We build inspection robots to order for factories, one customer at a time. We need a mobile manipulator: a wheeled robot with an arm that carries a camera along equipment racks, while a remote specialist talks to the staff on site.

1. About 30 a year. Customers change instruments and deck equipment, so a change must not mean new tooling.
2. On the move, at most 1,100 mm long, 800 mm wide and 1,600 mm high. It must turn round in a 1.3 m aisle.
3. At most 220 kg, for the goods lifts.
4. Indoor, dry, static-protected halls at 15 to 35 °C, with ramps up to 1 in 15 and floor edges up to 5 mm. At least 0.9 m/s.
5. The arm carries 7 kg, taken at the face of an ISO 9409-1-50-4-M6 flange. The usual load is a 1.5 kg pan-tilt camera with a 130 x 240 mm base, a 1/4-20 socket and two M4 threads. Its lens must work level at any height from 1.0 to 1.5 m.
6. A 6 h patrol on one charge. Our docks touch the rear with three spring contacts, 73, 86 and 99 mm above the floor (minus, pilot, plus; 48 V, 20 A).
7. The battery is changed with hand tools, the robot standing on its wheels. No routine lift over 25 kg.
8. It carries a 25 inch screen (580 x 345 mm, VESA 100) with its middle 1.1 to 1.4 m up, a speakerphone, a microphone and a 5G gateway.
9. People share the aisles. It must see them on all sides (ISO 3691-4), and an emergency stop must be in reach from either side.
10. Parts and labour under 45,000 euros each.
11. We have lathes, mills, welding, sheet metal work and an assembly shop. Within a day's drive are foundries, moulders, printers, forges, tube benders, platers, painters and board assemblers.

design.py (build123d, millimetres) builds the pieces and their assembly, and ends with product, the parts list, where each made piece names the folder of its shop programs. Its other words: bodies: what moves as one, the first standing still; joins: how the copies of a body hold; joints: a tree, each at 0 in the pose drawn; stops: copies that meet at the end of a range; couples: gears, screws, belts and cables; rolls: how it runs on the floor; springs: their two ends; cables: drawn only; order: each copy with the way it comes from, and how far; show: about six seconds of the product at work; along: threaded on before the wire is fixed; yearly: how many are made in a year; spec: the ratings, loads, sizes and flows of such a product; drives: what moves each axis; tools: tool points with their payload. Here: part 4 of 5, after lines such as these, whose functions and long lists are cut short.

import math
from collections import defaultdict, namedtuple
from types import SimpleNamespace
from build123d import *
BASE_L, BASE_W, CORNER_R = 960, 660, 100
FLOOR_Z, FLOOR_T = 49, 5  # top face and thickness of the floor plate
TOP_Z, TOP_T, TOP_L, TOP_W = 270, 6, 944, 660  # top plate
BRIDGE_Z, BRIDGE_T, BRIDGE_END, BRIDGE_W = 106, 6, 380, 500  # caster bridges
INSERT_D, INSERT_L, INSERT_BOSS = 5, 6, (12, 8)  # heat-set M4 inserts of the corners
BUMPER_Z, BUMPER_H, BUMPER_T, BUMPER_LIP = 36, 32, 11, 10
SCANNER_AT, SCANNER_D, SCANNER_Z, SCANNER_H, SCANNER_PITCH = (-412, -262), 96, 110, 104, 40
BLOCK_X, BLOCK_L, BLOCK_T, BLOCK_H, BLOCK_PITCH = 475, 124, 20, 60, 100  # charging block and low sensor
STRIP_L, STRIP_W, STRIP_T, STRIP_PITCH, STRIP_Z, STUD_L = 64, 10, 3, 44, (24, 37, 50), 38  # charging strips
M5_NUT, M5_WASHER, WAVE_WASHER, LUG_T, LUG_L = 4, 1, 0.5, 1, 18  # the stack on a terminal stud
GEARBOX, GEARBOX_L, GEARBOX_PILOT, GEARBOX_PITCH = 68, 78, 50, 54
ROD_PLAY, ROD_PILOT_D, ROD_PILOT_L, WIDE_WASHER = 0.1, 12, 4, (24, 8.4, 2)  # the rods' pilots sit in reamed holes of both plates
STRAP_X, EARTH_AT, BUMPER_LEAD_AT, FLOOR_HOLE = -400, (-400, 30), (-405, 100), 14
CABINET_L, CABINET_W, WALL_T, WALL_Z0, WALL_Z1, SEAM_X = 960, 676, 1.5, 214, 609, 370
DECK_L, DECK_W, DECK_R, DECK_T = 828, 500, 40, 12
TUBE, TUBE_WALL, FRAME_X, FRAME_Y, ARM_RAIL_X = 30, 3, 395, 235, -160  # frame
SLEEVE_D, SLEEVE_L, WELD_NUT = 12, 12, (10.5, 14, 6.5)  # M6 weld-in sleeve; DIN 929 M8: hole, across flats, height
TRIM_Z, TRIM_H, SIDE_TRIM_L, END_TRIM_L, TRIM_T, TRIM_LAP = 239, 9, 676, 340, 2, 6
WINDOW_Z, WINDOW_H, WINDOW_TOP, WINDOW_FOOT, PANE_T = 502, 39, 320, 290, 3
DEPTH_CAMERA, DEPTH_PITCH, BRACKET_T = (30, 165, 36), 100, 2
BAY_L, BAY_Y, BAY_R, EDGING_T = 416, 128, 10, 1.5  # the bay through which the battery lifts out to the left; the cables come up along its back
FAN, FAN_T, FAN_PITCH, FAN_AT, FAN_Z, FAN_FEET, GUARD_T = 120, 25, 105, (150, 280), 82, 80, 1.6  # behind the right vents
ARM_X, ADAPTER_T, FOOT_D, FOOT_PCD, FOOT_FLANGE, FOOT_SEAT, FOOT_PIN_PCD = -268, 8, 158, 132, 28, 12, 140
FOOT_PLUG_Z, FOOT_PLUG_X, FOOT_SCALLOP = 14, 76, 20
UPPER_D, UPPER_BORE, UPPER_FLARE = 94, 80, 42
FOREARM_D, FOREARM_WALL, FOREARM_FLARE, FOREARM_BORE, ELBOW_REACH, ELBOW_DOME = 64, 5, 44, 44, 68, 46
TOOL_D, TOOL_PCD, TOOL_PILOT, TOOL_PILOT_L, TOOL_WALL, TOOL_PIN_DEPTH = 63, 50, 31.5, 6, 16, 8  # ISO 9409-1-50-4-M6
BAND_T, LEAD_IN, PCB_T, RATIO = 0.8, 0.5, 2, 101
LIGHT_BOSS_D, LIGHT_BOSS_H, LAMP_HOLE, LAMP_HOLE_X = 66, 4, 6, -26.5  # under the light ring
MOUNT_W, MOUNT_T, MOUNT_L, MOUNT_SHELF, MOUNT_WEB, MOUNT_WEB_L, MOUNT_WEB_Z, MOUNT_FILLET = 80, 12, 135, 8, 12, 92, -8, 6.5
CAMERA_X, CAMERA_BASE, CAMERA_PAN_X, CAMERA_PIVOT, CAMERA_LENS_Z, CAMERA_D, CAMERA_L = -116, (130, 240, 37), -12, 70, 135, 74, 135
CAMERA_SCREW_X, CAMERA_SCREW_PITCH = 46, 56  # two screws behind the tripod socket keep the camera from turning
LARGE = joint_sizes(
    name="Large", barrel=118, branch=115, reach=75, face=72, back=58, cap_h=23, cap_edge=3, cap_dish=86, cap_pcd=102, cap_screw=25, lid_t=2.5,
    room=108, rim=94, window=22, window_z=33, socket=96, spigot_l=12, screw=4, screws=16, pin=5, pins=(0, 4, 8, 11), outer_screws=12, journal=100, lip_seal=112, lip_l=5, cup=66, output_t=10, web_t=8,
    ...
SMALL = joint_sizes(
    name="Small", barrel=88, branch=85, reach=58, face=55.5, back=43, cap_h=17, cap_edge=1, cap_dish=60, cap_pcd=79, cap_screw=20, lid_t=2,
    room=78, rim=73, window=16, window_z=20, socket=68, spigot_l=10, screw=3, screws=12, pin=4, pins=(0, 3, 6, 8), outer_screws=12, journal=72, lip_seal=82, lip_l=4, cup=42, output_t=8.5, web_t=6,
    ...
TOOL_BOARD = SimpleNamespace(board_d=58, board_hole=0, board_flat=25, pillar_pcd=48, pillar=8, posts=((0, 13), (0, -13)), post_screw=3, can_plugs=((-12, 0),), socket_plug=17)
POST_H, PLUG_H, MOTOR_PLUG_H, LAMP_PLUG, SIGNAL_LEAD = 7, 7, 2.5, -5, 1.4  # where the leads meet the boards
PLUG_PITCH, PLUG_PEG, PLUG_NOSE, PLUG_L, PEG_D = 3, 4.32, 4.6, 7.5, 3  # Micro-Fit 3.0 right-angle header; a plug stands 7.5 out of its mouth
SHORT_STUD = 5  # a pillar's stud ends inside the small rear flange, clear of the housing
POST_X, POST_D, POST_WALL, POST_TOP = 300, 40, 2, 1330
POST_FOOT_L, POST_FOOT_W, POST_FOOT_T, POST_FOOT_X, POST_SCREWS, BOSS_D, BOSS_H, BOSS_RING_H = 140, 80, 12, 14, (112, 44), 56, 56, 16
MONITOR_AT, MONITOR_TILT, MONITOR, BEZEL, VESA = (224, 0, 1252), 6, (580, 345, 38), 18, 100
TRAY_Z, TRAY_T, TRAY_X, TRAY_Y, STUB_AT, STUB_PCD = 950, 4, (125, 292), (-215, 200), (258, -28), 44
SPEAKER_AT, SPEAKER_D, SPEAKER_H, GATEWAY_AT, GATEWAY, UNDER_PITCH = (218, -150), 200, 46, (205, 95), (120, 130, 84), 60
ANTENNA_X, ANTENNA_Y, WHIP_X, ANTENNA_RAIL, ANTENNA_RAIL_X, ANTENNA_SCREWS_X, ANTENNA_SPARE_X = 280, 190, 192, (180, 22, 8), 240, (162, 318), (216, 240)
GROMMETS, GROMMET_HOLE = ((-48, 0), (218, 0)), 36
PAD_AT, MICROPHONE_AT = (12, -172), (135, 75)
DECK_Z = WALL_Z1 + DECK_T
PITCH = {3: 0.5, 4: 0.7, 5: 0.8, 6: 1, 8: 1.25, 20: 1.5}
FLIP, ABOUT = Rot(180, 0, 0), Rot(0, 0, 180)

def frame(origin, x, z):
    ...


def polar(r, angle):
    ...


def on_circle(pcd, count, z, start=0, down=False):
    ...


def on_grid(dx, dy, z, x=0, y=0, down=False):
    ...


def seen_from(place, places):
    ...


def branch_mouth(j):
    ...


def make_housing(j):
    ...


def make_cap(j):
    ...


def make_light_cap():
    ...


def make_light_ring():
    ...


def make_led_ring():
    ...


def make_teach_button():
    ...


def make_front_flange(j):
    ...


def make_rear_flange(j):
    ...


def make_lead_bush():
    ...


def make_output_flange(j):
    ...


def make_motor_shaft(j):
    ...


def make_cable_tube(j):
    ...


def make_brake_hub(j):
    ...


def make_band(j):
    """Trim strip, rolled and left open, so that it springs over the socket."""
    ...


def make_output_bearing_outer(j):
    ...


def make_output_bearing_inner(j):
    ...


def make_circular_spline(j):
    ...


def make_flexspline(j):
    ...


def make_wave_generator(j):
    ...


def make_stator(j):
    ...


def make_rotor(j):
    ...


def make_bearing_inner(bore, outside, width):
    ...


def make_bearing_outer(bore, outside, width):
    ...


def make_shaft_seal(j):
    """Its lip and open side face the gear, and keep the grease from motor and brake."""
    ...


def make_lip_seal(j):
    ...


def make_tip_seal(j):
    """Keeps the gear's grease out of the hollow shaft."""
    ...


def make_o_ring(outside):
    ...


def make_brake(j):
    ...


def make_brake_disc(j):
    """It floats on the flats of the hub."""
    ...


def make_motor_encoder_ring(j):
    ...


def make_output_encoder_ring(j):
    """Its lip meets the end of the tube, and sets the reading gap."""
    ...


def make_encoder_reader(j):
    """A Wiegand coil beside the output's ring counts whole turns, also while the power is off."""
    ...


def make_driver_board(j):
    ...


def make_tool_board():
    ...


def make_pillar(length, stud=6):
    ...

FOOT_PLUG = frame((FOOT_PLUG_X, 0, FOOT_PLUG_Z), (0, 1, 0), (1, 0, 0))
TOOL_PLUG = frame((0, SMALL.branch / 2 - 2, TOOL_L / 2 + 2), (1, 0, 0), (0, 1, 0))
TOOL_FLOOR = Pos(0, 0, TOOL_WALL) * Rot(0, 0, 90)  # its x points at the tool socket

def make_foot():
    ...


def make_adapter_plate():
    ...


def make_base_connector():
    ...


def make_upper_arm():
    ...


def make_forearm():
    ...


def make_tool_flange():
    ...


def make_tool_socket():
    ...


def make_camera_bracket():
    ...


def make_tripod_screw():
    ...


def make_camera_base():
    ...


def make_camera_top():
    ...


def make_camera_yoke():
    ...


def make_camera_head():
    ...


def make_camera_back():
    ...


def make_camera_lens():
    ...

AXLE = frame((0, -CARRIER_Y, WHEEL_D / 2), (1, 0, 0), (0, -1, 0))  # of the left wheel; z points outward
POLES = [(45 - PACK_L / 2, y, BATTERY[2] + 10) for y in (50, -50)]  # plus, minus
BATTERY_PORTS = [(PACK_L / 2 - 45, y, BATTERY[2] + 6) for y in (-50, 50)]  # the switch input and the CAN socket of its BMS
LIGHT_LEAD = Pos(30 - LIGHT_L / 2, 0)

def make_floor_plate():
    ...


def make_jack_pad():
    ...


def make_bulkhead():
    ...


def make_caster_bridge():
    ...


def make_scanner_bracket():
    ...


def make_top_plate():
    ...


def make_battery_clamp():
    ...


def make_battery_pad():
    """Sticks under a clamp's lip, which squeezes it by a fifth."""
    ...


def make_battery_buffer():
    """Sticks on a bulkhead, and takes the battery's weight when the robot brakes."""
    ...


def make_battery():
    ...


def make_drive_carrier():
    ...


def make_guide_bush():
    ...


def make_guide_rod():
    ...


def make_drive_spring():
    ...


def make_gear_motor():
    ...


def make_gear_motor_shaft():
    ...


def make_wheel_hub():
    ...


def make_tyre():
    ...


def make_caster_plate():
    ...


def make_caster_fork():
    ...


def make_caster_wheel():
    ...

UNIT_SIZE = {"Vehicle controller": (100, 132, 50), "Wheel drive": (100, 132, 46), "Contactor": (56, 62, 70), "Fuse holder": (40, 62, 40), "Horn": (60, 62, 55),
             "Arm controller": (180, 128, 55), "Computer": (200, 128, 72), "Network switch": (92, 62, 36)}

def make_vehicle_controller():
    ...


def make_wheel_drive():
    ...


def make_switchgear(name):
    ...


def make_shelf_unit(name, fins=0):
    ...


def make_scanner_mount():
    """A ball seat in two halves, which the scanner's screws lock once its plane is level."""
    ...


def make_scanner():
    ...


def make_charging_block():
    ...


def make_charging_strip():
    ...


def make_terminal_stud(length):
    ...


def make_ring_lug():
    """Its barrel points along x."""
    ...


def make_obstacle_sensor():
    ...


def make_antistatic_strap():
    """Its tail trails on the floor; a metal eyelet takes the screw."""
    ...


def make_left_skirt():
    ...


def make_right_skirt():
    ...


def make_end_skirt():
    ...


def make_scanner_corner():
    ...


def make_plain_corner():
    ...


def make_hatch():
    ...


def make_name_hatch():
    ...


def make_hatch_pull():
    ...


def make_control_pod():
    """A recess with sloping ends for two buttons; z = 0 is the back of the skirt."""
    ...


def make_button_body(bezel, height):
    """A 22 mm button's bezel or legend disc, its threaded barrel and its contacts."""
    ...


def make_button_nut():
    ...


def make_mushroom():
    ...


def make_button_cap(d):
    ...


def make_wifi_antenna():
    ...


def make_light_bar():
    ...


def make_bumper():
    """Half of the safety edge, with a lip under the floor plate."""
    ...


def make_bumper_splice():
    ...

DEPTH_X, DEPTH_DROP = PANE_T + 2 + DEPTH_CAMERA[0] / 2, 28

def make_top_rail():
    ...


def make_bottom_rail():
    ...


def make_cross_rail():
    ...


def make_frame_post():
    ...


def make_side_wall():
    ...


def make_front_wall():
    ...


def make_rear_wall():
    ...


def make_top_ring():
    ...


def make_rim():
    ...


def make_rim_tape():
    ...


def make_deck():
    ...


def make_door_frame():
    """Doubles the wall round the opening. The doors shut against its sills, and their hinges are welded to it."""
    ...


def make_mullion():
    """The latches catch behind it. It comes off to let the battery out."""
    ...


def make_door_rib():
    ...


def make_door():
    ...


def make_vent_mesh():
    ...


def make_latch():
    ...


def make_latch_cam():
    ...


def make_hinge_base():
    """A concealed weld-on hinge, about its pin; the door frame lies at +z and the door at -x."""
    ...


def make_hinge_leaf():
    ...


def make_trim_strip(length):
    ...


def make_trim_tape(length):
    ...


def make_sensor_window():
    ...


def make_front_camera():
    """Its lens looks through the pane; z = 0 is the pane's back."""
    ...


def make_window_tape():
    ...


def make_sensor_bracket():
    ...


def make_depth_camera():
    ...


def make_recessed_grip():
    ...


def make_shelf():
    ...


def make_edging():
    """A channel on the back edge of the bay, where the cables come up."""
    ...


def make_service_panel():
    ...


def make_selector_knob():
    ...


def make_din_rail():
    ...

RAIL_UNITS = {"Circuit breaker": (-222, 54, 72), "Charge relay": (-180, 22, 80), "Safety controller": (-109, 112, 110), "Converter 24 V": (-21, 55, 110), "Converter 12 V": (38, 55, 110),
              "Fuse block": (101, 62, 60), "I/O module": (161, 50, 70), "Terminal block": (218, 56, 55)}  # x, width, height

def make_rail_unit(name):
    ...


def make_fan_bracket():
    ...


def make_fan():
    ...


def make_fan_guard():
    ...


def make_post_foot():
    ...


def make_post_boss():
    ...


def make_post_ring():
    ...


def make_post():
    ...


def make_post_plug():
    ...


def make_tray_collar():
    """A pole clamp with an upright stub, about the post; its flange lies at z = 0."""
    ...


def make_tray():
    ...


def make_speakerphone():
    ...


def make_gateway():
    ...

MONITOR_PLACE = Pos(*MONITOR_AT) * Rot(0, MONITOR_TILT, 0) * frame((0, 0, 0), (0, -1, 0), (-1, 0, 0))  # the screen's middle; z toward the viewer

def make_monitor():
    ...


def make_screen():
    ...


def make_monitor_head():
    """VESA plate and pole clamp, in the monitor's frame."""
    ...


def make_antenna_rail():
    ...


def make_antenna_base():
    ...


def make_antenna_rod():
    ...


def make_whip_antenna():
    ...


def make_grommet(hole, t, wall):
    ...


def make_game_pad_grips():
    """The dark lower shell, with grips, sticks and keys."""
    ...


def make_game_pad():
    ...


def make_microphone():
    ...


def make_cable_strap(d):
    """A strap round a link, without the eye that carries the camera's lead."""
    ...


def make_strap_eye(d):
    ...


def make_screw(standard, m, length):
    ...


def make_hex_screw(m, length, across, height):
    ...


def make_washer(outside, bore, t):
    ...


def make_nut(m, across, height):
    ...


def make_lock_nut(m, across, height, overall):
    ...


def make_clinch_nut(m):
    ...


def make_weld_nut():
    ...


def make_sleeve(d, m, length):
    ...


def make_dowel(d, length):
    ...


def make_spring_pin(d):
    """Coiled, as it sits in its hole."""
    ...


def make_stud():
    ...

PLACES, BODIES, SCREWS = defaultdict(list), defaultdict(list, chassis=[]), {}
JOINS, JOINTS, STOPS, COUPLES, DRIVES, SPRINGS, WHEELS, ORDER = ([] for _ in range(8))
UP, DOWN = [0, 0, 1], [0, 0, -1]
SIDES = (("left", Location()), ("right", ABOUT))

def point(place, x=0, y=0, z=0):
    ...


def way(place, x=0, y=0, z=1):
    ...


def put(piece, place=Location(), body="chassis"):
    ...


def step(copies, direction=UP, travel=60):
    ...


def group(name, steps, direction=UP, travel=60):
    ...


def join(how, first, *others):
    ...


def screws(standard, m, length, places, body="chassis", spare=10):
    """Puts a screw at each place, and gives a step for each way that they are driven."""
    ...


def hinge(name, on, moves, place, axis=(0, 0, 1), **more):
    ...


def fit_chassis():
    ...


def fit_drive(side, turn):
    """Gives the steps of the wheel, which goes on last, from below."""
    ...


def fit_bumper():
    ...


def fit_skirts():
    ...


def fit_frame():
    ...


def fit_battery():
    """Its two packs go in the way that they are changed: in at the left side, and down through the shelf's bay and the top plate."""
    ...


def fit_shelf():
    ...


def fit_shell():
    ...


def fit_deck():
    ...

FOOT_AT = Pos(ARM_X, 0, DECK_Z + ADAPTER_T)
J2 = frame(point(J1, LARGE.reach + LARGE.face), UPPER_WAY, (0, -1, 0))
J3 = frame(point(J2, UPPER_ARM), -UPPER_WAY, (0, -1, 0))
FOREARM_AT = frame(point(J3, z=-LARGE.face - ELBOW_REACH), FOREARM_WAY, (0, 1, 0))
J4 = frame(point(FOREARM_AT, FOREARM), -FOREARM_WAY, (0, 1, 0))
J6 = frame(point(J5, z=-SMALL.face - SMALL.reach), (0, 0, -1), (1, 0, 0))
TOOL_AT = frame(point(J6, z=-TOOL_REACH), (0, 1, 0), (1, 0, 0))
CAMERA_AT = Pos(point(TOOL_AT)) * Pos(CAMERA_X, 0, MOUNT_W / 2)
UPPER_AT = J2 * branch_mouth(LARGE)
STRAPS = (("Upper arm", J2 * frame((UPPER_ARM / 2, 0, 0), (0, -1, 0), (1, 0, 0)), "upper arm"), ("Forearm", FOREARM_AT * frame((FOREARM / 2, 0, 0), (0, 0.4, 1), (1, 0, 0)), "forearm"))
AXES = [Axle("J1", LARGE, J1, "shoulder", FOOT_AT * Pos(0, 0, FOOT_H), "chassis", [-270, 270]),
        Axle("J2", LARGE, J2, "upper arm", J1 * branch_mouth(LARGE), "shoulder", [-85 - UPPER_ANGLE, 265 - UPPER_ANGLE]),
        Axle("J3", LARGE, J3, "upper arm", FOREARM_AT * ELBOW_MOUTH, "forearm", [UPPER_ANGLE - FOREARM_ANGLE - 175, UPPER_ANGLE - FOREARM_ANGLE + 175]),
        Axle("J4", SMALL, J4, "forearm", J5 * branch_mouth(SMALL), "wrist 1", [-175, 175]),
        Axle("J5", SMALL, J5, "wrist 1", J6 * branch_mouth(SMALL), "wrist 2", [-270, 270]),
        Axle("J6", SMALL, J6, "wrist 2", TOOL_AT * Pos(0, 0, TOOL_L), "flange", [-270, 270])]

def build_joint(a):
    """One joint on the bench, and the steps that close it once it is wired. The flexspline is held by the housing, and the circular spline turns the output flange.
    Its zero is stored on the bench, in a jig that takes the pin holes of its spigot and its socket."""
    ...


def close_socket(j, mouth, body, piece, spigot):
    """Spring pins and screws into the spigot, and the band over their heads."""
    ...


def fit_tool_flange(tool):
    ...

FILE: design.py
def fit_arm():
    (b1, b2, b3, b4, b5, b6), caps, (h1, h2, h3, h4, h5, h6), outputs = zip(*map(build_joint, AXES))
    foot, tube, forearm, tool = put("Foot", FOOT_AT), put("Upper arm", UPPER_AT, "upper arm"), put("Forearm", FOREARM_AT, "forearm"), put("Tool flange", TOOL_AT, "flange")
    socket = lambda k, piece: close_socket(AXES[k].size, AXES[k].socket, AXES[k].output, piece, outputs[k])
    steps = [{"group": "J1", "steps": b1}, {"put": ["@J1"]}, *group("J2", b2, way(J2)), *socket(1, h1),
             step(tube, way(J2, 1, 0, 0)), *close_socket(LARGE, UPPER_AT, "upper arm", h2, tube),
             *group("J3", b3, way(J2, 1, 0, 0)), *close_socket(LARGE, J3 * branch_mouth(LARGE), "upper arm", h3, tube),
             step(forearm, way(FOREARM_AT)), *socket(2, forearm),
             *group("J4", b4, way(FOREARM_AT, 1, 0, 0)), *close_socket(SMALL, J4 * branch_mouth(SMALL), "forearm", h4, forearm),
             *group("J5", b5, way(J4, z=-1)), *socket(3, h5), *group("J6", b6, UP), *socket(4, h6), *fit_tool_flange(tool), *socket(5, tool),
             *(s for cap in caps[1:] for s in cap)]
    pins = [put("Dowel 6x28", p) for p in seen_from(Pos(ARM_X, 0), on_circle(FOOT_PIN_PCD, 2, WALL_Z1, 90))]
    join("press", "Deck-1", *pins)
    ORDER.extend([step(pins), step(put("Adapter plate", Pos(ARM_X, 0, DECK_Z))), step(foot), *screws("ISO4762", 8, 30, seen_from(FOOT_AT, on_circle(FOOT_PCD, 4, FOOT_SEAT, 45))),
                  step(put("Base connector", FOOT_AT * FOOT_PLUG), [1, 0, 0], 30), *group("arm", steps), *socket(0, foot), *caps[0]])
    mount = Pos(point(TOOL_AT))
    pan = CAMERA_AT * Pos(CAMERA_PAN_X, 0)
    ends = [pan * frame((0, s * (CAMERA_L / 2 - inset), CAMERA_LENS_Z), (1, 0, 0), (0, s, 0)) for s, inset in ((-1, 8), (1, 6))]
    camera = [put("Camera base", CAMERA_AT, "flange"), put("Camera top", CAMERA_AT, "flange"), put("Camera yoke", pan, "camera yoke"),
              *(put(name, place, "camera head") for name, place in zip(("Camera head", "Camera back", "Camera lens"), (pan, *ends)))]
    pin = put("Dowel 6x12", TOOL_AT * Pos(0, TOOL_PCD / 2, TOOL_PIN_DEPTH - 12), "flange")
    join("press", tool, pin)
    ORDER.extend([step(pin, [-1, 0, 0], 20), step(put("Camera bracket", mount, "flange"), [-1, 0, 0]), *screws("ISO4762", 6, 20, seen_from(TOOL_AT, on_circle(TOOL_PCD, 4, -MOUNT_T, 45, down=True)), "flange"),
                  step(camera), step(put("Tripod screw", CAMERA_AT * Pos(0, 0, -MOUNT_SHELF) * FLIP, "flange"), DOWN, 25),
                  *screws("ISO4762", 4, 16, seen_from(CAMERA_AT, on_grid(0, CAMERA_SCREW_PITCH, -MOUNT_SHELF, CAMERA_SCREW_X, down=True)), "flange")])
    hinge("pan", "flange", "camera yoke", pan * Pos(0, 0, CAMERA_BASE[2] - 7), range=[-80, 260])
    hinge("tilt", "camera yoke", "camera head", pan * Pos(0, 0, CAMERA_PIVOT), (1, 0, 0), range=[-40, 40])
    DRIVES.extend({"joint": name, "by": by, "rated": 0.3, "peak": 0.5, "speed": 60, "brake": False} for name, by in (("pan", [camera[0], camera[2]]), ("tilt", camera[2:4])))
    for (link, place, body), piece in zip(STRAPS, (tube, forearm)):
        strap = [put(f"{link} strap", place, body), put(f"{link} strap eye", place, body)]
        join("tie", strap[0], piece)  # closed by hook and loop
        ORDER.append({"put": strap, "in_place": "wound"})
    pad = [put(name, Pos(*PAD_AT, DECK_Z)) for name in ("Game pad", "Game pad grips")]
    join("rests", pad[1], "Deck-1")
    ORDER.append(step(pad, UP, 40))


fit_chassis()
WHEEL_STEPS = [s for side, turn in SIDES for s in fit_drive(side, turn)]
fit_frame()
fit_shelf()
fit_battery()
fit_shell()
ORDER.extend(WHEEL_STEPS)
fit_bumper()
fit_skirts()
fit_deck()
fit_arm()


CABLES = []
RED_WIRE, BLACK_WIRE, GREY_WIRE = "#b42420 rubber", "black rubber", "#8c8c90 rubber"
BASE_RUN, SHELF_RUN, DECK_RUN = 215, TOP_Z + TUBE / 2, 562  # the heights at which cables cross the base, under the shelf, and under the deck
BAY_RUN = BAY_Y - 12  # they keep behind this line, or above the doors, and leave the battery's way free


def cable(d, *corners, finish=BLACK_WIRE, radius=0):
    """A cable round corners. A corner is a point or a place; a body's name holds for those that follow it."""
    body, points = "chassis", []
    for corner in corners:
        if isinstance(corner, str):
            body = corner
        else:
            points.append((body, corner.position if isinstance(corner, Location) else Vector(corner)))
    legs = [b - a for (_, a), (_, b) in zip(points, points[1:])]
    turns = [0, *(math.tan(math.radians(u.get_angle(v)) / 2) for u, v in zip(legs, legs[1:])), 0]
    fits = [leg.length / (a + b + 1e-6) for leg, a, b in zip(legs, turns, turns[1:])]
    stations = [(*points[0], legs[0])]
    for k, (body, at) in enumerate(points[1:-1], 1):
        reach = turns[k] * min(radius or 5 * d, fits[k - 1], fits[k])
        stations += [(body, at - legs[k - 1].normalized() * reach, legs[k - 1]), (body, at + legs[k].normalized() * reach, legs[k])]
    stations.append((*points[-1], legs[-1]))
    stations = [s for s, then in zip(stations, stations[1:]) if (s[1] - then[1]).length > 1] + stations[-1:]
    CABLES.append({"d": d, "finish": finish, "through": [[body, [round(v, 2) for v in at], [round(v, 4) for v in along.normalized()]] for body, at, along in stations]})


def level(place, z):
    return (*point(place)[:2], z)


def socket(name, y=0, copy=0):
    length, _, height = UNIT_SIZE[name]
    return PLACES[name][copy] * Pos(13 - length / 2, y, height)


def terminal(name, x=0, row=-1):
    return PLACES[name][0] * Pos(x, 33 * row, RAIL_UNITS[name][2] - 20)


def round_bay(start, end, z):
    """The corners at the height z between two places, behind the battery's bay where the straight way would cross it."""
    ends = [level(p, z) for p in (start, end)]
    wings = [math.copysign(1, x) * (abs(x) > BAY_L / 2 and y < BAY_RUN - 30) for x, y, _ in ends]
    passes = [(wing * (BAY_L / 2 + 10), BAY_RUN, z) for wing, (x, _, _) in zip(wings, ends[::-1]) if wing and wing * x < BAY_L / 2 - 20]
    return [ends[0], *passes, ends[1]]


def arch(d, start, end, z, **words):
    cable(d, start, level(start, z), level(end, z), end, **words)


def link(d, start, end, z, **words):
    cable(d, start, *round_bay(start, end, z), end, **words)


def riser(d, corners, end, over=0, **words):
    """From the base through the top plate, under the shelf to the back of its bay, and over into a unit."""
    x, y, z = point(end)
    last = corners[-1].position if isinstance(corners[-1], Location) else Vector(corners[-1])
    limit, top = BAY_L / 2 - BAY_R - 2, over or z + 5 * d + 10
    up = (max(-limit, min(limit, x)), BAY_RUN)
    behind = [(last.X, BAY_RUN, SHELF_RUN)] if last.Y < BAY_RUN - 35 and abs(last.X - up[0]) > 35 else []
    cable(d, *corners, (last.X, last.Y, SHELF_RUN), *behind, (*up, SHELF_RUN), (*up, top), (x, y, top), end, **words)


def out_and_up(place, out, x, y):
    """From a socket whose z points out of it, up, and across to an opening in the top plate."""
    return [place, place * Pos(0, 0, out), level(place * Pos(0, 0, out), BASE_RUN), (x, y, BASE_RUN)]


def lug_lead(k, x, y):
    """From a ring lug, low enough to stay under the scanners' plane, and up to an opening in the top plate."""
    lug = PLACES["Ring lug M5"][k] * Pos(LUG_L, 0, 3)
    _, out, z = point(lug, 20)
    rise = math.copysign(BRIDGE_END + 15, x)
    return [lug, lug * Pos(20, 0), *([(rise, out, z)] if k else []), (rise, out, BASE_RUN), (x, y, BASE_RUN)]


def wire_base():
    (plus, minus), (plus_2, minus_2) = ([pack * Pos(*p) for p in POLES] for pack in PLACES["Battery"])
    fuse, first, second = socket("Fuse holder", 18), socket("Contactor", 18, 1), socket("Contactor", -18)
    arch(7, plus, socket("Fuse holder", -18), SHELF_RUN, finish=RED_WIRE)
    arch(7, plus_2, socket("Fuse holder", -6), SHELF_RUN - 10, finish=RED_WIRE)
    arch(7, fuse, first, BASE_RUN - 8, finish=RED_WIRE)
    arch(7, socket("Contactor", -18, 1), socket("Contactor", 18), BASE_RUN + 20, finish=RED_WIRE)
    arch(6, second, socket("Wheel drive", -20), BASE_RUN + 8, finish=RED_WIRE)
    riser(6, [second], terminal("Circuit breaker", 18), finish=RED_WIRE)
    riser(7, [minus], terminal("Terminal block", 24))
    riser(7, [minus_2], terminal("Terminal block", 16))
    riser(6, [socket("Wheel drive", -5)], terminal("Terminal block", 8))
    for y, x in ((18, -18), (6, 0)):
        riser(5, [socket("Fuse holder", y)], terminal("Circuit breaker", x), finish=RED_WIRE)
    riser(4, lug_lead(0, -340, 60), terminal("Terminal block", -24), finish="#7ca828 rubber")
    for k, (y, d, end, finish) in enumerate(((48, 5, terminal("Terminal block", -4), BLACK_WIRE), (-74, 3, terminal("Charge relay", 5), GREY_WIRE), (70, 5, terminal("Charge relay", -4), RED_WIRE)), 1):
        riser(d, lug_lead(k, 345, y), end, finish=finish)
    for k, (side, turn) in enumerate(SIDES):
        s, motor, drive = 1 - 2 * k, turn * AXLE * Pos(GEARBOX / 2 + 110, 42, -GEARBOX_L / 2), socket("Wheel drive", 100 * k - 50)
        cable(8, f"{side} carrier", motor, level(motor, 185), "chassis", (250, point(motor)[1], 185), level(drive, 185), drive)
        for z, y, end, over in ((30, 160, terminal("Safety controller", 8 * k - 50), 0), (42, 170, socket("Network switch", 12 * k - 12), 410)):
            riser(5, out_and_up(PLACES["Laser scanner"][k] * Pos(0, SCANNER_D / 2, z) * Rot(-90, 0, 0), 20, -s * 340, -s * y), end, over)
        lead = turn * Pos(*BUMPER_LEAD_AT, BUMPER_Z + 4)
        riser(3, [turn * Pos(BUMPER_LIP - BASE_L / 2, BUMPER_LEAD_AT[1], BUMPER_Z + 4), lead, level(lead, BASE_RUN), turn * Pos(-350, BUMPER_LEAD_AT[1], BASE_RUN)], terminal("Safety controller", 6 * k - 32), radius=9.1)
        riser(3, [socket("Contactor", 0, k)], terminal("Safety controller", 6 * k - 18), finish=GREY_WIRE)
        lamp = PLACES["Light bar"][k] * LIGHT_LEAD * FLIP
        riser(3, [lamp, lamp * Pos(0, 0, 25), turn * Pos(-300, -255, 175), turn * Pos(-300, -110, BASE_RUN)], terminal("I/O module", 6 * k + 14), 400, finish=GREY_WIRE)
    ports, (switch, data) = ([pack * Pos(*p) for p in BATTERY_PORTS] for pack in PLACES["Battery"])
    for a, b, y in zip(ports, (switch, data), (22, -22)):  # from pack to pack, beside the handle
        cable(4, a, a * Pos(0, 0, 18), a * Pos(0, y, 18), b * Pos(0, y, 18), b * Pos(0, 0, 18), b, finish=GREY_WIRE)
    cable(4, *out_and_up(PLACES["Power button body"][0] * Pos(0, 0, -42) * FLIP, 40, 345, -150), (345, -150, SHELF_RUN), level(switch, SHELF_RUN), switch, finish=GREY_WIRE)
    riser(4, [data], terminal("I/O module", -8), finish=GREY_WIRE)
    for kind, x, y, end in (("Reset", -160, 125, terminal("Safety controller", 0)), ("Base stop", -295, 110, terminal("Safety controller", 8))):
        riser(4, out_and_up(PLACES[f"{kind} button body"][0] * Pos(0, 0, -42) * FLIP, 22, x, y), end, finish=GREY_WIRE)
    sensor = frame((BLOCK_T - BLOCK_X, -40, FLOOR_Z + BLOCK_H / 2), (0, 1, 0), (1, 0, 0))
    cable(4, *out_and_up(sensor, 60, *point(socket("Vehicle controller", -40))[:2]), socket("Vehicle controller", -40), finish=GREY_WIRE)
    arch(4, socket("Horn"), socket("Vehicle controller", -55), BASE_RUN - 15, finish=GREY_WIRE)
    link(5, socket("Vehicle controller", -15), socket("Wheel drive", 20), SHELF_RUN + 6, finish=GREY_WIRE)
    riser(5, [socket("Vehicle controller", 20)], terminal("Fuse block", -24))
    riser(5, [socket("Vehicle controller", 45)], socket("Network switch", -18), 400, finish=GREY_WIRE)
    riser(6, [socket("Wheel drive", 8)], terminal("Safety controller", 30), finish=GREY_WIRE)
    riser(4, [socket("Wheel drive", 32)], terminal("Fuse block", -14))
    release = PLACES["Brake release switch"][0] * Pos(0, 0, -42)
    riser(4, [socket("Wheel drive", -35)], socket("Arm controller", 20), 420, finish=GREY_WIRE)
    for end, z in ((socket("Arm controller", 20), 445), (terminal("Fuse block", -4), 455)):
        cable(4, release, release * Pos(0, 0, -25), *round_bay(release * Pos(0, 0, -25), end, z), end, finish=GREY_WIRE)


def wire_cabinet():
    links = [(6, socket("Arm controller", 30), terminal("Terminal block", -16)), (6, socket("Arm controller", 50), terminal("Circuit breaker", 18, 1)),
             (5, terminal("Circuit breaker", -18, 1), terminal("Converter 24 V", -18, 1)), (5, terminal("Circuit breaker", -24, 1), terminal("Converter 12 V", -18, 1)),
             (4, terminal("Circuit breaker", -12, 1), terminal("Fuse block", -26, 1)), (5, terminal("Circuit breaker", 0, 1), terminal("Charge relay", 7, 1)),
             (3, terminal("Charge relay", -7, 1), terminal("I/O module", -18)), (5, terminal("Converter 24 V", -9, 1), terminal("Terminal block", -8, 1)),
             (5, terminal("Converter 12 V", -9, 1), terminal("Terminal block", 20, 1)), (5, terminal("Converter 12 V", 18, 1), terminal("Fuse block", 20, 1)),
             (5, terminal("Converter 24 V", 18, 1), terminal("Fuse block", -16, 1)), (4, terminal("Fuse block", -8, 1), terminal("Safety controller", 48, 1)),
             (4, terminal("Fuse block", 0, 1), terminal("I/O module", 0)), (4, terminal("Fuse block", 8, 1), socket("Network switch", 20)),
             (5, terminal("Fuse block", 16), socket("Computer", 52)), (4, terminal("Fuse block", 6), socket("Arm controller", -25)), (5, socket("Computer", 40), socket("Network switch", -6)),
             (5, socket("Arm controller", 10), socket("Network switch", 6)), (4, socket("Arm controller", -10), terminal("Safety controller", 20)),
             (5, terminal("Safety controller", 45), socket("Network switch", -24)), (4, socket("Computer", 30), terminal("I/O module", 8))]
    for k, (d, start, end) in enumerate(links):
        link(d, start, end, 430 + 4 * k)
    charge = PLACES["Charging socket"][0] * Pos(0, 0, -42)
    for end, z, finish in ((terminal("Circuit breaker", 6, 1), 465, RED_WIRE), (terminal("Terminal block", 0, 1), 475, BLACK_WIRE)):
        cable(5, charge, charge * Pos(0, 0, -35), *round_bay(charge * Pos(0, 0, -35), end, z), end, finish=finish)
    for k in (0, 1):
        arch(3, PLACES["Fan"][k] * Pos(0, FAN / 2, FAN_T / 2), terminal("Fuse block", 12 * k + 14, 1), 470, finish=GREY_WIRE)
        back, relay = PLACES["Stop button body"][k] * Pos(0, 0, -42), terminal("Safety controller", 8 * k - 48, 1)
        cable(5, back, back * Pos(0, 0, -25), *round_bay(back * Pos(0, 0, -25), relay, 515), relay, finish=GREY_WIRE)
    for back, y in ((PLACES["Depth camera"][0] * Pos(DEPTH_CAMERA[0] / 2, 0, DEPTH_DROP), 20), (PLACES["Front camera"][0] * Pos(0, 0, -18), 25)):
        cable(4, back, *round_bay(Pos(60, 0) * back, socket("Computer", y), WINDOW_Z), socket("Computer", y))
    riser(3, out_and_up(PLACES["Wi-Fi antenna"][0] * Pos(0, 0, -8) * FLIP, 80, 340, 120), socket("Computer", 10))


def through_deck(start, grommet, x, y, z):
    """From a unit on the shelf up through a grommet, at x, y off its middle, to the height z."""
    at = GROMMETS[grommet][0] + x, GROMMETS[grommet][1] + y
    return [start, level(start, DECK_RUN), (*at, DECK_RUN), (*at, DECK_Z - DECK_T), (*at, z)]


def wire_deck():
    top, rise = TRAY_Z + TRAY_T, DECK_Z + 45

    def up_the_post(angle, z):
        x, y = polar(BOSS_D / 2 + 9, angle)
        return [(POST_X + x - 20, y * 1.3, rise + 45), (POST_X + x, y, rise + 110), (POST_X + x, y, z)]

    port = MONITOR_PLACE * Pos(-80, -90, -MONITOR[2])
    cable(8, *through_deck(socket("Computer", -10), 1, -2, 9, rise), *up_the_post(85, 1080), port * Pos(0, 0, -50), port, radius=80)
    back = GATEWAY_AT[0] + GATEWAY[0] / 2
    cable(6, *through_deck(terminal("Fuse block", 26), 1, 7, 4, rise), *up_the_post(70, top - 30), (back + 45, 60, top + 30), (back, 60, top + 30), radius=60)
    cable(5, *through_deck(socket("Network switch", 12), 1, -1, -1, rise), *up_the_post(99, top - 30), (back + 52, 42, top + 16), (back, 42, top + 16), finish=GREY_WIRE, radius=40)
    speaker = Pos(*SPEAKER_AT, top + 18) * Rot(0, 0, 40)
    cable(4, *through_deck(socket("Computer", -22), 1, 4, -9, rise), *up_the_post(-65, top - 30), speaker * Pos(SPEAKER_D / 2 + 25, 0), speaker * Pos(SPEAKER_D / 2, 0), radius=60)
    foot = Pos(MICROPHONE_AT[0] + 75, MICROPHONE_AT[1], DECK_Z + 5)
    cable(3, *through_deck(socket("Computer", -30), 1, -10, 2, DECK_Z + 20), foot * Pos(30, -30), foot * Pos(30, 0), foot, radius=20)
    for k, y in enumerate((-ANTENNA_Y, ANTENNA_Y)):
        stud, at = DECK_Z + ANTENNA_RAIL[2] - 10, (GROMMETS[1][0] + 10 - 14 * k, -3 - 4 * k)
        cable(3, (ANTENNA_X, y, stud), (ANTENNA_X, y, DECK_RUN + 10), (*at, DECK_RUN + 10), (*at, rise), *up_the_post(56 - 8 * k, top - 30), (back + 55, 85 + 25 * k, top + 50), (back, 85 + 25 * k, top + 50), radius=40)
        arch(3, Pos(WHIP_X, y, stud), socket("Computer", -40 - 10 * k), DECK_RUN)


def backward(run):
    """A list of corners from its other end, each with its body."""
    return [c for k in range(len(run) - 1, -1, -1) if not isinstance(run[k], str) for c in (next(b for b in run[k::-1] if isinstance(b, str)), run[k])]


def onto_board(board, top, start, core, plug):
    """From a place beside or amid a board over to a screw post (cores 0 and 1), or down into a CAN plug."""
    if core < 2:
        return [top * Pos(*start, POST_H), top * Pos(*board.posts[core], POST_H)]
    return into_plug(top, start, board.can_plugs[plug])


def into_plug(top, start, plug):
    over = PLUG_H + 3.2 * SIGNAL_LEAD
    return [top * Pos(*start, over), top * Pos(*plug, over), top * Pos(*plug, PLUG_H)]


def wire_bus(core, finish):
    """Plus, minus or the CAN pair, from the base connector through the six joints to the tool's board."""
    large, small = (j.wire if core < 2 else SIGNAL_LEAD for j in (LARGE, SMALL))
    plug, centre, side = FOOT_AT * FOOT_PLUG, [], []
    for a in AXES:
        j, at = a.size, a.housing
        top, y, x = at * Pos(0, 0, j.board + PCB_T), (core - 1) * (j.wire + 0.1), (j.barrel / 2 + j.reach) / 2 - 0.5
        amid = polar(0.6 * j.wire, (-100, 20, 140)[core])
        centre.append([a.output, a.socket * Pos(0, y, j.face + j.spline + 10), a.body, *onto_board(j, top, amid, core, 1)])
        side.append([a.body, at * Pos(x, y), at * Pos(x - 1.5, y, j.window_z - 3), at * Pos(j.lane_x, y, j.window_z + 3), *onto_board(j, top, (j.lane_x, y), core, 0)])
    aside = Pos(0, (core - 1) * (LARGE.wire + 0.1))
    cable(large, aside * plug * Pos(0, 0, -14), aside * FOOT_AT * Pos(0, 0, FOOT_PLUG_Z), *centre[0], finish=finish)
    cable(large, *backward(side[0]), *centre[1], finish=finish)
    cable(large, *backward(side[1]), *side[2], finish=finish)
    cable(small, *backward(centre[2]), FOREARM_AT * aside, *side[3], finish=finish)
    for k in (3, 4):
        cable(small, *backward(centre[k]), *side[k + 1], finish=finish)
    top = TOOL_AT * TOOL_FLOOR * Pos(0, 0, TOOL_BOARD.pillar + PCB_T)
    cable(small, *backward(centre[5]), *onto_board(TOOL_BOARD, top, polar(0.6 * SMALL.wire, (90, -90, 180)[core]), core, 0), finish=finish)


def wire_arm():
    plug = FOOT_AT * FOOT_PLUG
    cable(10, *through_deck(socket("Arm controller", -40), 0, 4, 8, point(plug)[2]), plug * Pos(0, 0, 100), plug * Pos(0, 0, 82))
    for core, finish in enumerate((RED_WIRE, BLACK_WIRE, GREY_WIRE)):
        wire_bus(core, finish)
    for a in AXES:
        j, at = a.size, a.housing
        top, lane = at * Pos(0, 0, j.board + PCB_T), j.lane_x + 0.3
        cable(j.motor_lead, a.body, at * Pos(j.lead_r - 0.5, 0, j.stack_end + 2), at * Pos(j.lead_r, 0, j.brake + 3), at * Pos(lane, j.motor_lane - 1, j.reader - 2),
              top * Pos(lane, j.motor_lane - 1, MOTOR_PLUG_H), top * Pos(j.motor_mouth + PLUG_L, j.motor_lane - 1, MOTOR_PLUG_H))
        y = j.brake_plug[1]
        cable(SIGNAL_LEAD, a.body, at * Pos(math.sqrt(j.brake_d ** 2 / 4 - y ** 2), y, j.brake + 5), at * Pos(j.lane_x, y, j.brake + 5), *into_plug(top, (j.lane_x, y), j.brake_plug), finish=RED_WIRE)
        cable(2, a.body, at * Pos(*j.encoder_plug, j.reader + PCB_T), at * Pos(*j.encoder_plug, j.board - 2), finish=GREY_WIRE)
    lamp, top = (LAMP_PLUG - SMALL.board_hole / 2, 0), J6 * Pos(0, 0, SMALL.board + PCB_T)
    cable(SIGNAL_LEAD, "wrist 2", J6 * Pos(-6, 0, SMALL.top - 4.5), top * Pos(*lamp, 2), finish=GREY_WIRE)
    cable(SIGNAL_LEAD, "wrist 2", J6 * Pos(LAMP_HOLE_X, 0, SMALL.top - 0.5), top * Pos(LAMP_HOLE_X, 0, 9), top * Pos(*lamp, 9), top * Pos(*lamp, 4), finish=GREY_WIRE)
    inlet = TOOL_AT * TOOL_PLUG * Pos(0, 0, -9)
    cable(2, "flange", inlet, inlet * Pos(0, 0, -8), finish=GREY_WIRE)
    # The camera's lead: a loop on the deck, the two eyes, and a bow round the wrist
    upper, fore = (place * Pos(d / 2 + 38, 0) for (_, place, _), d in zip(STRAPS, (UPPER_D, FOREARM_D)))
    lying, port = DECK_Z + 10, CAMERA_AT * Pos(CAMERA_BASE[0] / 2 - 2, 20, 20)
    cable(14, *through_deck(socket("Computer", 0), 0, -2, -5, DECK_Z + 50), (-190, -100, 640), (-270, -108, 686), (-325, -110, 676), (-358, -150, lying), (-345, -270, lying), (-225, -245, lying),
          (-150, -170, lying + 3), "upper arm", upper * Pos(0, 0, -42), upper * Pos(0, 0, 130), (85, -40, 700), "forearm", (80, 72, 770), fore * Pos(0, 0, -75), fore * Pos(0, 0, 85),
          "wrist 1", (-75, 45, 1060), "wrist 2", (25, -20, 1095), (45, -100, 1168), "flange", port * Pos(150, 0), port, radius=200)


wire_base()
wire_cabinet()
wire_deck()
wire_arm()


def placed(name, piece):
    return [place * piece for place in PLACES[name]]


if __name__ == "__main__":
    assembly = Compound(children=[
        *placed("Floor plate", make_floor_plate()),  # Floor plate
        *placed("Bulkhead", make_bulkhead()),  # Bulkhead
        *placed("Caster bridge", make_caster_bridge()),  # Caster bridge
        *placed("Scanner bracket", make_scanner_bracket()),  # Scanner bracket
        *placed("Jack pad", make_jack_pad()),  # Jack pad
        *placed("Top plate", make_top_plate()),  # Top plate
        *placed("Battery clamp", make_battery_clamp()),  # Battery clamp
        *placed("Battery", make_battery()),  # Battery
        *placed("Battery pad", make_battery_pad()),  # Battery pad
        *placed("Battery buffer", make_battery_buffer()),  # Battery buffer
        *placed("Floor grommet", make_grommet(FLOOR_HOLE, FLOOR_T, 2)),  # Floor grommet
        *placed("Drive carrier", make_drive_carrier()),  # Drive carrier
        *placed("Guide bush", make_guide_bush()),  # Guide bush
        *placed("Guide rod", make_guide_rod()),  # Guide rod
        *placed("Drive spring", make_drive_spring()),  # Drive spring
        *placed("Gear motor", make_gear_motor()),  # Gear motor
        *placed("Gear motor shaft", make_gear_motor_shaft()),  # Gear motor shaft
        *placed("Wheel hub", make_wheel_hub()),  # Wheel hub
        *placed("Tyre", make_tyre()),  # Tyre
        *placed("Wheel washer", make_washer(30, 8.4, 3)),  # Wheel washer
        *placed("Caster plate", make_caster_plate()),  # Caster plate
        *placed("Caster fork", make_caster_fork()),  # Caster fork
        *placed("Caster wheel", make_caster_wheel()),  # Caster wheel
        *placed("Antistatic strap", make_antistatic_strap()),  # Antistatic strap
        *placed("Vehicle controller", make_vehicle_controller()),  # Vehicle controller
        *placed("Wheel drive", make_wheel_drive()),  # Wheel drive
        *placed("Contactor", make_switchgear("Contactor")),  # Contactor
        *placed("Fuse holder", make_switchgear("Fuse holder")),  # Fuse holder
        *placed("Horn", make_switchgear("Horn")),  # Horn
        *placed("Laser scanner", make_scanner()),  # Laser scanner
        *placed("Scanner mount", make_scanner_mount()),  # Scanner mount
        *placed("Charging block", make_charging_block()),  # Charging block
        *placed("Charging strip", make_charging_strip()),  # Charging strip
        *placed("Terminal stud", make_terminal_stud(STUD_L)),  # Terminal stud
        *placed("Earth stud", make_terminal_stud(12)),  # Earth stud
        *placed("Ring lug M5", make_ring_lug()),  # Ring lug M5
        *placed("Obstacle sensor", make_obstacle_sensor()),  # Obstacle sensor
        *placed("Left skirt", make_left_skirt()),  # Left skirt
        *placed("Right skirt", make_right_skirt()),  # Right skirt
        *placed("End skirt", make_end_skirt()),  # End skirt
        *placed("Scanner corner", make_scanner_corner()),  # Scanner corner
        *placed("Plain corner", make_plain_corner()),  # Plain corner
        *placed("Control pod", make_control_pod()),  # Control pod
        *placed("Hatch", make_hatch()),  # Hatch
        *placed("Name hatch", make_name_hatch()),  # Name hatch
        *placed("Hatch pull", make_hatch_pull()),  # Hatch pull
        *placed("Light bar", make_light_bar()),  # Light bar
        *placed("Bumper", make_bumper()),  # Bumper
        *placed("Bumper splice", make_bumper_splice()),  # Bumper splice
        *placed("Power button body", make_button_body(54, 6)),  # Power button body
        *placed("Power button head", make_button_cap(36)),  # Power button head
        *placed("Reset button body", make_button_body(30, 6)),  # Reset button body
        *placed("Reset button head", make_button_cap(24)),  # Reset button head
        *placed("Base stop button body", make_button_body(50, 3)),  # Base stop button body
        *placed("Base stop button head", make_mushroom()),  # Base stop button head
        *placed("Stop button body", make_button_body(72, 3)),  # Stop button body
        *placed("Stop button head", make_mushroom()),  # Stop button head
        *placed("Button nut", make_button_nut()),  # Button nut
        *placed("Wi-Fi antenna", make_wifi_antenna()),  # Wi-Fi antenna
        *placed("Top rail", make_top_rail()),  # Top rail
        *placed("Bottom rail", make_bottom_rail()),  # Bottom rail
        *placed("Cross rail", make_cross_rail()),  # Cross rail
        *placed("Frame post", make_frame_post()),  # Frame post
        *placed("Side wall", make_side_wall()),  # Side wall
        *placed("Front wall", make_front_wall()),  # Front wall
        *placed("Rear wall", make_rear_wall()),  # Rear wall
        *placed("Top ring", make_top_ring()),  # Top ring
        *placed("Door frame", make_door_frame()),  # Door frame
        *placed("Door", make_door()),  # Door
        *placed("Door rib", make_door_rib()),  # Door rib
        *placed("Sensor bracket", make_sensor_bracket()),  # Sensor bracket
        *placed("Mullion", make_mullion()),  # Mullion
        *placed("Vent mesh", make_vent_mesh()),  # Vent mesh
        *placed("Rim", make_rim()),  # Rim
        *placed("Deck", make_deck()),  # Deck
        *placed("Latch", make_latch()),  # Latch
        *placed("Latch cam", make_latch_cam()),  # Latch cam
        *placed("Hinge base", make_hinge_base()),  # Hinge base
        *placed("Hinge leaf", make_hinge_leaf()),  # Hinge leaf
        *placed("Side trim strip", make_trim_strip(SIDE_TRIM_L)),  # Side trim strip
        *placed("End trim strip", make_trim_strip(END_TRIM_L)),  # End trim strip
        *placed("Side trim tape", make_trim_tape(SIDE_TRIM_L)),  # Side trim tape
        *placed("End trim tape", make_trim_tape(END_TRIM_L)),  # End trim tape
        *placed("Window tape", make_window_tape()),  # Window tape
        *placed("Rim tape", make_rim_tape()),  # Rim tape
        *placed("Sensor window", make_sensor_window()),  # Sensor window
        *placed("Depth camera", make_depth_camera()),  # Depth camera
        *placed("Front camera", make_front_camera()),  # Front camera
        *placed("Recessed grip", make_recessed_grip()),  # Recessed grip
        *placed("Shelf", make_shelf()),  # Shelf
        *placed("Edging", make_edging()),  # Edging
        *placed("Service panel", make_service_panel()),  # Service panel
        *placed("Brake release switch", make_button_body(30, 4)),  # Brake release switch
        *placed("Brake release knob", make_selector_knob()),  # Brake release knob
        *placed("Charging socket", make_button_body(32, 4)),  # Charging socket
        *placed("Charging socket cover", make_button_cap(28)),  # Charging socket cover
        *placed("Fan bracket", make_fan_bracket()),  # Fan bracket
        *placed("Fan", make_fan()),  # Fan
        *placed("Fan guard", make_fan_guard()),  # Fan guard
        *placed("Arm controller", make_shelf_unit("Arm controller", 8)),  # Arm controller
        *placed("Computer", make_shelf_unit("Computer", 12)),  # Computer
        *placed("Network switch", make_shelf_unit("Network switch")),  # Network switch
        *placed("DIN rail", make_din_rail()),  # DIN rail
        *placed("Circuit breaker", make_rail_unit("Circuit breaker")),  # Circuit breaker
        *placed("Charge relay", make_rail_unit("Charge relay")),  # Charge relay
        *placed("Safety controller", make_rail_unit("Safety controller")),  # Safety controller
        *placed("Fuse block", make_rail_unit("Fuse block")),  # Fuse block
        *placed("Converter 24 V", make_rail_unit("Converter 24 V")),  # Converter 24 V
        *placed("Converter 12 V", make_rail_unit("Converter 12 V")),  # Converter 12 V
        *placed("I/O module", make_rail_unit("I/O module")),  # I/O module
        *placed("Terminal block", make_rail_unit("Terminal block")),  # Terminal block
        *placed("Grommet", make_grommet(GROMMET_HOLE, DECK_T, 3)),  # Grommet
        *placed("Antenna rail", make_antenna_rail()),  # Antenna rail
        *placed("Antenna base", make_antenna_base()),  # Antenna base
        *placed("Antenna rod", make_antenna_rod()),  # Antenna rod
        *placed("Whip antenna", make_whip_antenna()),  # Whip antenna
        *placed("Post foot", make_post_foot()),  # Post foot
        *placed("Post boss", make_post_boss()),  # Post boss
        *placed("Post ring", make_post_ring()),  # Post ring
        *placed("Post", make_post()),  # Post
        *placed("Post plug", make_post_plug()),  # Post plug
        *placed("Tray collar", make_tray_collar()),  # Tray collar
        *placed("Tray", make_tray()),  # Tray
        *placed("Speakerphone", make_speakerphone()),  # Speakerphone
        *placed("Gateway", make_gateway()),  # Gateway
        *placed("Monitor", make_monitor()),  # Monitor
        *placed("Screen", make_screen()),  # Screen

        *placed("Monitor head", make_monitor_head()),  # Monitor head
        *placed("Microphone", make_microphone()),  # Microphone
        *placed("Game pad", make_game_pad()),  # Game pad
        *placed("Game pad grips", make_game_pad_grips()),  # Game pad grips
        *placed("Adapter plate", make_adapter_plate()),  # Adapter plate
        *placed("Foot", make_foot()),  # Foot
        *placed("Base connector", make_base_connector()),  # Base connector
        *placed("Upper arm", make_upper_arm()),  # Upper arm
        *placed("Forearm", make_forearm()),  # Forearm
        *placed("Tool flange", make_tool_flange()),  # Tool flange
        *placed("Tool socket", make_tool_socket()),  # Tool socket
        *placed("Tool board", make_tool_board()),  # Tool board
        *placed("Light cap", make_light_cap()),  # Light cap
        *placed("Light ring", make_light_ring()),  # Light ring
        *placed("Light O-ring", make_o_ring(LIGHT_BOSS_D)),  # Light O-ring
        *placed("LED ring", make_led_ring()),  # LED ring
        *placed("Teach button", make_teach_button()),  # Teach button
        *placed("Camera bracket", make_camera_bracket()),  # Camera bracket
        *placed("Tripod screw", make_tripod_screw()),  # Tripod screw
        *placed("Camera base", make_camera_base()),  # Camera base
        *placed("Camera top", make_camera_top()),  # Camera top
        *placed("Camera yoke", make_camera_yoke()),  # Camera yoke
        *placed("Camera head", make_camera_head()),  # Camera head
        *placed("Camera back", make_camera_back()),  # Camera back
        *placed("Camera lens", make_camera_lens()),  # Camera lens
        *placed("Upper arm strap", make_cable_strap(UPPER_D)),  # Upper arm strap
        *placed("Upper arm strap eye", make_strap_eye(UPPER_D)),  # Upper arm strap eye
        *placed("Forearm strap", make_cable_strap(FOREARM_D)),  # Forearm strap
        *placed("Forearm strap eye", make_strap_eye(FOREARM_D)),  # Forearm strap eye
        *placed("Lead bush", make_lead_bush()),  # Lead bush
        *placed("Pillar M3x25", make_pillar(25)),  # Pillar M3x25
        *placed("Pillar M3x18", make_pillar(18, SHORT_STUD)),  # Pillar M3x18
        *placed("Pillar M3x10", make_pillar(10)),  # Pillar M3x10
        *placed("Pillar M3x8", make_pillar(8)),  # Pillar M3x8
        *placed("Weld nut M8", make_weld_nut()),  # Weld nut M8
        *placed("Sleeve M6", make_sleeve(SLEEVE_D, 6, SLEEVE_L)),  # Sleeve M6
        *placed("Insert M4", make_sleeve(INSERT_D, 4, INSERT_L)),  # Insert M4
        *placed("Clinch nut M3", make_clinch_nut(3)),  # Clinch nut M3
        *placed("Clinch nut M4", make_clinch_nut(4)),  # Clinch nut M4
        *placed("Lock nut M3", make_lock_nut(3, 5.5, 2.4, 4)),  # Lock nut M3
        *placed("Lock nut M4", make_lock_nut(4, 7, 3.2, 5)),  # Lock nut M4
        *placed("Dowel 6x12", make_dowel(6, 12)),  # Dowel 6x12
        *placed("Thin nut M6", make_nut(6, 10, 3)),  # Thin nut M6
        *placed("Brass nut M5", make_nut(5, 8, M5_NUT)),  # Brass nut M5
        *placed("Washer M5", make_washer(10, 5.3, M5_WASHER)),  # Washer M5
        *placed("Wave washer M5", make_washer(10, 5.3, WAVE_WASHER)),  # Wave washer M5
        *placed("Wide washer M8", make_washer(*WIDE_WASHER)),  # Wide washer M8
        *placed("Clinch stud M3x10", make_stud()),  # Clinch stud M3x10
        *placed("Dowel 6x28", make_dowel(6, 28)),  # Dowel 6x28
        *placed("Spring pin 4x16", make_spring_pin(4)),  # Spring pin 4x16
        *placed("Spring pin 5x16", make_spring_pin(5)),  # Spring pin 5x16
        *placed("Large housing", make_housing(LARGE)),  # Large housing
        *placed("Large cap", make_cap(LARGE)),  # Large cap
        *placed("Large front flange", make_front_flange(LARGE)),  # Large front flange
        *placed("Large rear flange", make_rear_flange(LARGE)),  # Large rear flange
        *placed("Large output flange", make_output_flange(LARGE)),  # Large output flange
        *placed("Large motor shaft", make_motor_shaft(LARGE)),  # Large motor shaft
        *placed("Large cable tube", make_cable_tube(LARGE)),  # Large cable tube
        *placed("Large brake hub", make_brake_hub(LARGE)),  # Large brake hub
        *placed("Large band", make_band(LARGE)),  # Large band
        *placed("Large driver board", make_driver_board(LARGE)),  # Large driver board
        *placed("Large stator", make_stator(LARGE)),  # Large stator
        *placed("Large rotor", make_rotor(LARGE)),  # Large rotor
        *placed("Large bearing inner ring", make_bearing_inner(*LARGE.bearing)),  # Large bearing inner ring
        *placed("Large bearing outer ring", make_bearing_outer(*LARGE.bearing)),  # Large bearing outer ring
        *placed("Large tube bearing inner ring", make_bearing_inner(*LARGE.tail_bearing)),  # Large tube bearing inner ring
        *placed("Large tube bearing outer ring", make_bearing_outer(*LARGE.tail_bearing)),  # Large tube bearing outer ring
        *placed("Large flexspline", make_flexspline(LARGE)),  # Large flexspline
        *placed("Large wave generator", make_wave_generator(LARGE)),  # Large wave generator
        *placed("Large circular spline", make_circular_spline(LARGE)),  # Large circular spline
        *placed("Large output bearing outer ring", make_output_bearing_outer(LARGE)),  # Large output bearing outer ring
        *placed("Large output bearing inner ring", make_output_bearing_inner(LARGE)),  # Large output bearing inner ring
        *placed("Large shaft seal", make_shaft_seal(LARGE)),  # Large shaft seal
        *placed("Large lip seal", make_lip_seal(LARGE)),  # Large lip seal
        *placed("Large tip seal", make_tip_seal(LARGE)),  # Large tip seal
        *placed("Large cap O-ring", make_o_ring(LARGE.rim)),  # Large cap O-ring
        *placed("Large brake", make_brake(LARGE)),  # Large brake
        *placed("Large brake disc", make_brake_disc(LARGE)),  # Large brake disc
        *placed("Large motor encoder ring", make_motor_encoder_ring(LARGE)),  # Large motor encoder ring
        *placed("Large output encoder ring", make_output_encoder_ring(LARGE)),  # Large output encoder ring
        *placed("Large encoder reader", make_encoder_reader(LARGE)),  # Large encoder reader
        *placed("Small housing", make_housing(SMALL)),  # Small housing
        *placed("Small cap", make_cap(SMALL)),  # Small cap
        *placed("Small front flange", make_front_flange(SMALL)),  # Small front flange
        *placed("Small rear flange", make_rear_flange(SMALL)),  # Small rear flange
        *placed("Small output flange", make_output_flange(SMALL)),  # Small output flange
        *placed("Small motor shaft", make_motor_shaft(SMALL)),  # Small motor shaft
        *placed("Small cable tube", make_cable_tube(SMALL)),  # Small cable tube
        *placed("Small brake hub", make_brake_hub(SMALL)),  # Small brake hub
        *placed("Small band", make_band(SMALL)),  # Small band
        *placed("Small driver board", make_driver_board(SMALL)),  # Small driver board
        *placed("Small stator", make_stator(SMALL)),  # Small stator
        *placed("Small rotor", make_rotor(SMALL)),  # Small rotor
        *placed("Small bearing inner ring", make_bearing_inner(*SMALL.bearing)),  # Small bearing inner ring
        *placed("Small bearing outer ring", make_bearing_outer(*SMALL.bearing)),  # Small bearing outer ring
        *placed("Small tube bearing inner ring", make_bearing_inner(*SMALL.tail_bearing)),  # Small tube bearing inner ring
        *placed("Small tube bearing outer ring", make_bearing_outer(*SMALL.tail_bearing)),  # Small tube bearing outer ring
        *placed("Small flexspline", make_flexspline(SMALL)),  # Small flexspline
        *placed("Small wave generator", make_wave_generator(SMALL)),  # Small wave generator
        *placed("Small circular spline", make_circular_spline(SMALL)),  # Small circular spline
        *placed("Small output bearing outer ring", make_output_bearing_outer(SMALL)),  # Small output bearing outer ring
        *placed("Small output bearing inner ring", make_output_bearing_inner(SMALL)),  # Small output bearing inner ring
        *placed("Small shaft seal", make_shaft_seal(SMALL)),  # Small shaft seal
        *placed("Small lip seal", make_lip_seal(SMALL)),  # Small lip seal
        *placed("Small tip seal", make_tip_seal(SMALL)),  # Small tip seal
        *placed("Small cap O-ring", make_o_ring(SMALL.rim)),  # Small cap O-ring
        *placed("Small brake", make_brake(SMALL)),  # Small brake
        *placed("Small brake disc", make_brake_disc(SMALL)),  # Small brake disc
        *placed("Small motor encoder ring", make_motor_encoder_ring(SMALL)),  # Small motor encoder ring
        *placed("Small output encoder ring", make_output_encoder_ring(SMALL)),  # Small output encoder ring
        *placed("Small encoder reader", make_encoder_reader(SMALL)),  # Small encoder reader
        *placed("Countersunk screw M3x16", make_screw("ISO10642", 3, 16)),  # Countersunk screw M3x16
        *placed("Countersunk screw M4x10", make_screw("ISO10642", 4, 10)),  # Countersunk screw M4x10
        *placed("Countersunk screw M4x16", make_screw("ISO10642", 4, 16)),  # Countersunk screw M4x16
        *placed("Countersunk screw M6x25", make_screw("ISO10642", 6, 25)),  # Countersunk screw M6x25
        *placed("Cap screw M3x12, thread lock", make_screw("ISO4762", 3, 12)),  # Cap screw M3x12, thread lock
        *placed("Cap screw M3x16, thread lock", make_screw("ISO4762", 3, 16)),  # Cap screw M3x16, thread lock
        *placed("Cap screw M3x20, thread lock", make_screw("ISO4762", 3, 20)),  # Cap screw M3x20, thread lock
        *placed("Cap screw M3x25, thread lock", make_screw("ISO4762", 3, 25)),  # Cap screw M3x25, thread lock
        *placed("Cap screw M4x8, thread lock", make_screw("ISO4762", 4, 8)),  # Cap screw M4x8, thread lock
        *placed("Cap screw M4x16, thread lock", make_screw("ISO4762", 4, 16)),  # Cap screw M4x16, thread lock
        *placed("Cap screw M4x35, thread lock", make_screw("ISO4762", 4, 35)),  # Cap screw M4x35, thread lock
        *placed("Cap screw M4x40, thread lock", make_screw("ISO4762", 4, 40)),  # Cap screw M4x40, thread lock
        *placed("Cap screw M5x8, thread lock", make_screw("ISO4762", 5, 8)),  # Cap screw M5x8, thread lock
        *placed("Cap screw M5x16, thread lock", make_screw("ISO4762", 5, 16)),  # Cap screw M5x16, thread lock
        *placed("Cap screw M5x25, thread lock", make_screw("ISO4762", 5, 25)),  # Cap screw M5x25, thread lock
        *placed("Cap screw M6x10, thread lock", make_screw("ISO4762", 6, 10)),  # Cap screw M6x10, thread lock
        *placed("Cap screw M6x20, thread lock", make_screw("ISO4762", 6, 20)),  # Cap screw M6x20, thread lock
        *placed("Cap screw M6x35, thread lock", make_screw("ISO4762", 6, 35)),  # Cap screw M6x35, thread lock
        *placed("Cap screw M8x20, thread lock", make_screw("ISO4762", 8, 20)),  # Cap screw M8x20, thread lock
        *placed("Cap screw M8x25, thread lock", make_screw("ISO4762", 8, 25)),  # Cap screw M8x25, thread lock
        *placed("Cap screw M8x30, thread lock", make_screw("ISO4762", 8, 30)),  # Cap screw M8x30, thread lock
        *placed("Cap screw M8x40, thread lock", make_screw("ISO4762", 8, 40)),  # Cap screw M8x40, thread lock
        *placed("Button screw M3x6", make_screw("ISO7380", 3, 6)),  # Button screw M3x6
        *placed("Button screw M4x10", make_screw("ISO7380", 4, 10)),  # Button screw M4x10
        *placed("Hexagon screw M4x10", make_hex_screw(4, 10, 7, 2.8)),  # Hexagon screw M4x10
    ])

WHITE, BLACK, GREY, ARM_GREY, RED, SILVER = "#ececee paint", "#1e1e20 paint", "#8c8c90 paint", "#9c9aa0 paint", "#862430 paint", "aluminium"
DARK, YELLOW, SIGNAL_RED = "#2a2a2e paint", "#d8b838 plastic", "#b42420 plastic"
GEAR_MOTOR = "right-angle servo gear motor 48 V 200 W, 20 N m at the shaft of its gearbox 35:1, with encoder and brake"
CASTER = "swivel castor 75 mm, 120 kg"
POWER_BUTTON, RESET_BUTTON = "power push button 22 mm, 60 V 3 A", "reset push button 22 mm, 24 V 1 A"
STOP, BASE_STOP = "emergency stop button 22 mm, 24 V, two channels, disc 72", "emergency stop button 22 mm, 24 V, two channels, disc 50"
LATCH, HINGE = "flush cabinet latch with detent, 29 x 118", "concealed weld-on hinge 90 degrees, with a pull-out pin"
ANTENNA, MONITOR_NAME, PAD = "glass-fibre 5G antenna, stud mount", "monitor 25 inch 12 V 25 W, VESA 100", "wireless game pad with its cells"
CAMERA = "pan-tilt zoom camera 1080p 12 V 12 W, with geared stepper motors and home switches"
RELEASE, CHARGE_SOCKET = "selector switch 22 mm, three positions, 60 V 3 A", "keyed touch-proof charging socket 22 mm, 60 V 25 A, with cover"


def made(name, material, finish, **more):
    return {"folder": name.lower().replace(" ", "_"), "material": material, "finish": finish, **more}


def bought(what, finish, material, grams, threads=()):
    return {"bought": what, "finish": finish, "material": material, "grams": grams, **({"threads": list(threads)} if threads else {})}


def thread(male, d, pitch, z0, z1):
    return {"male": male, "d": d, "pitch": pitch, "from": [0, 0, z0], "to": [0, 0, z1]}


def female(patterns):
    return [{"male": False, "d": h.d, "pitch": PITCH[h.d], "from": point(p), "to": point(p, z=-h.depth)} for h in patterns if h.tap for p in h.places]
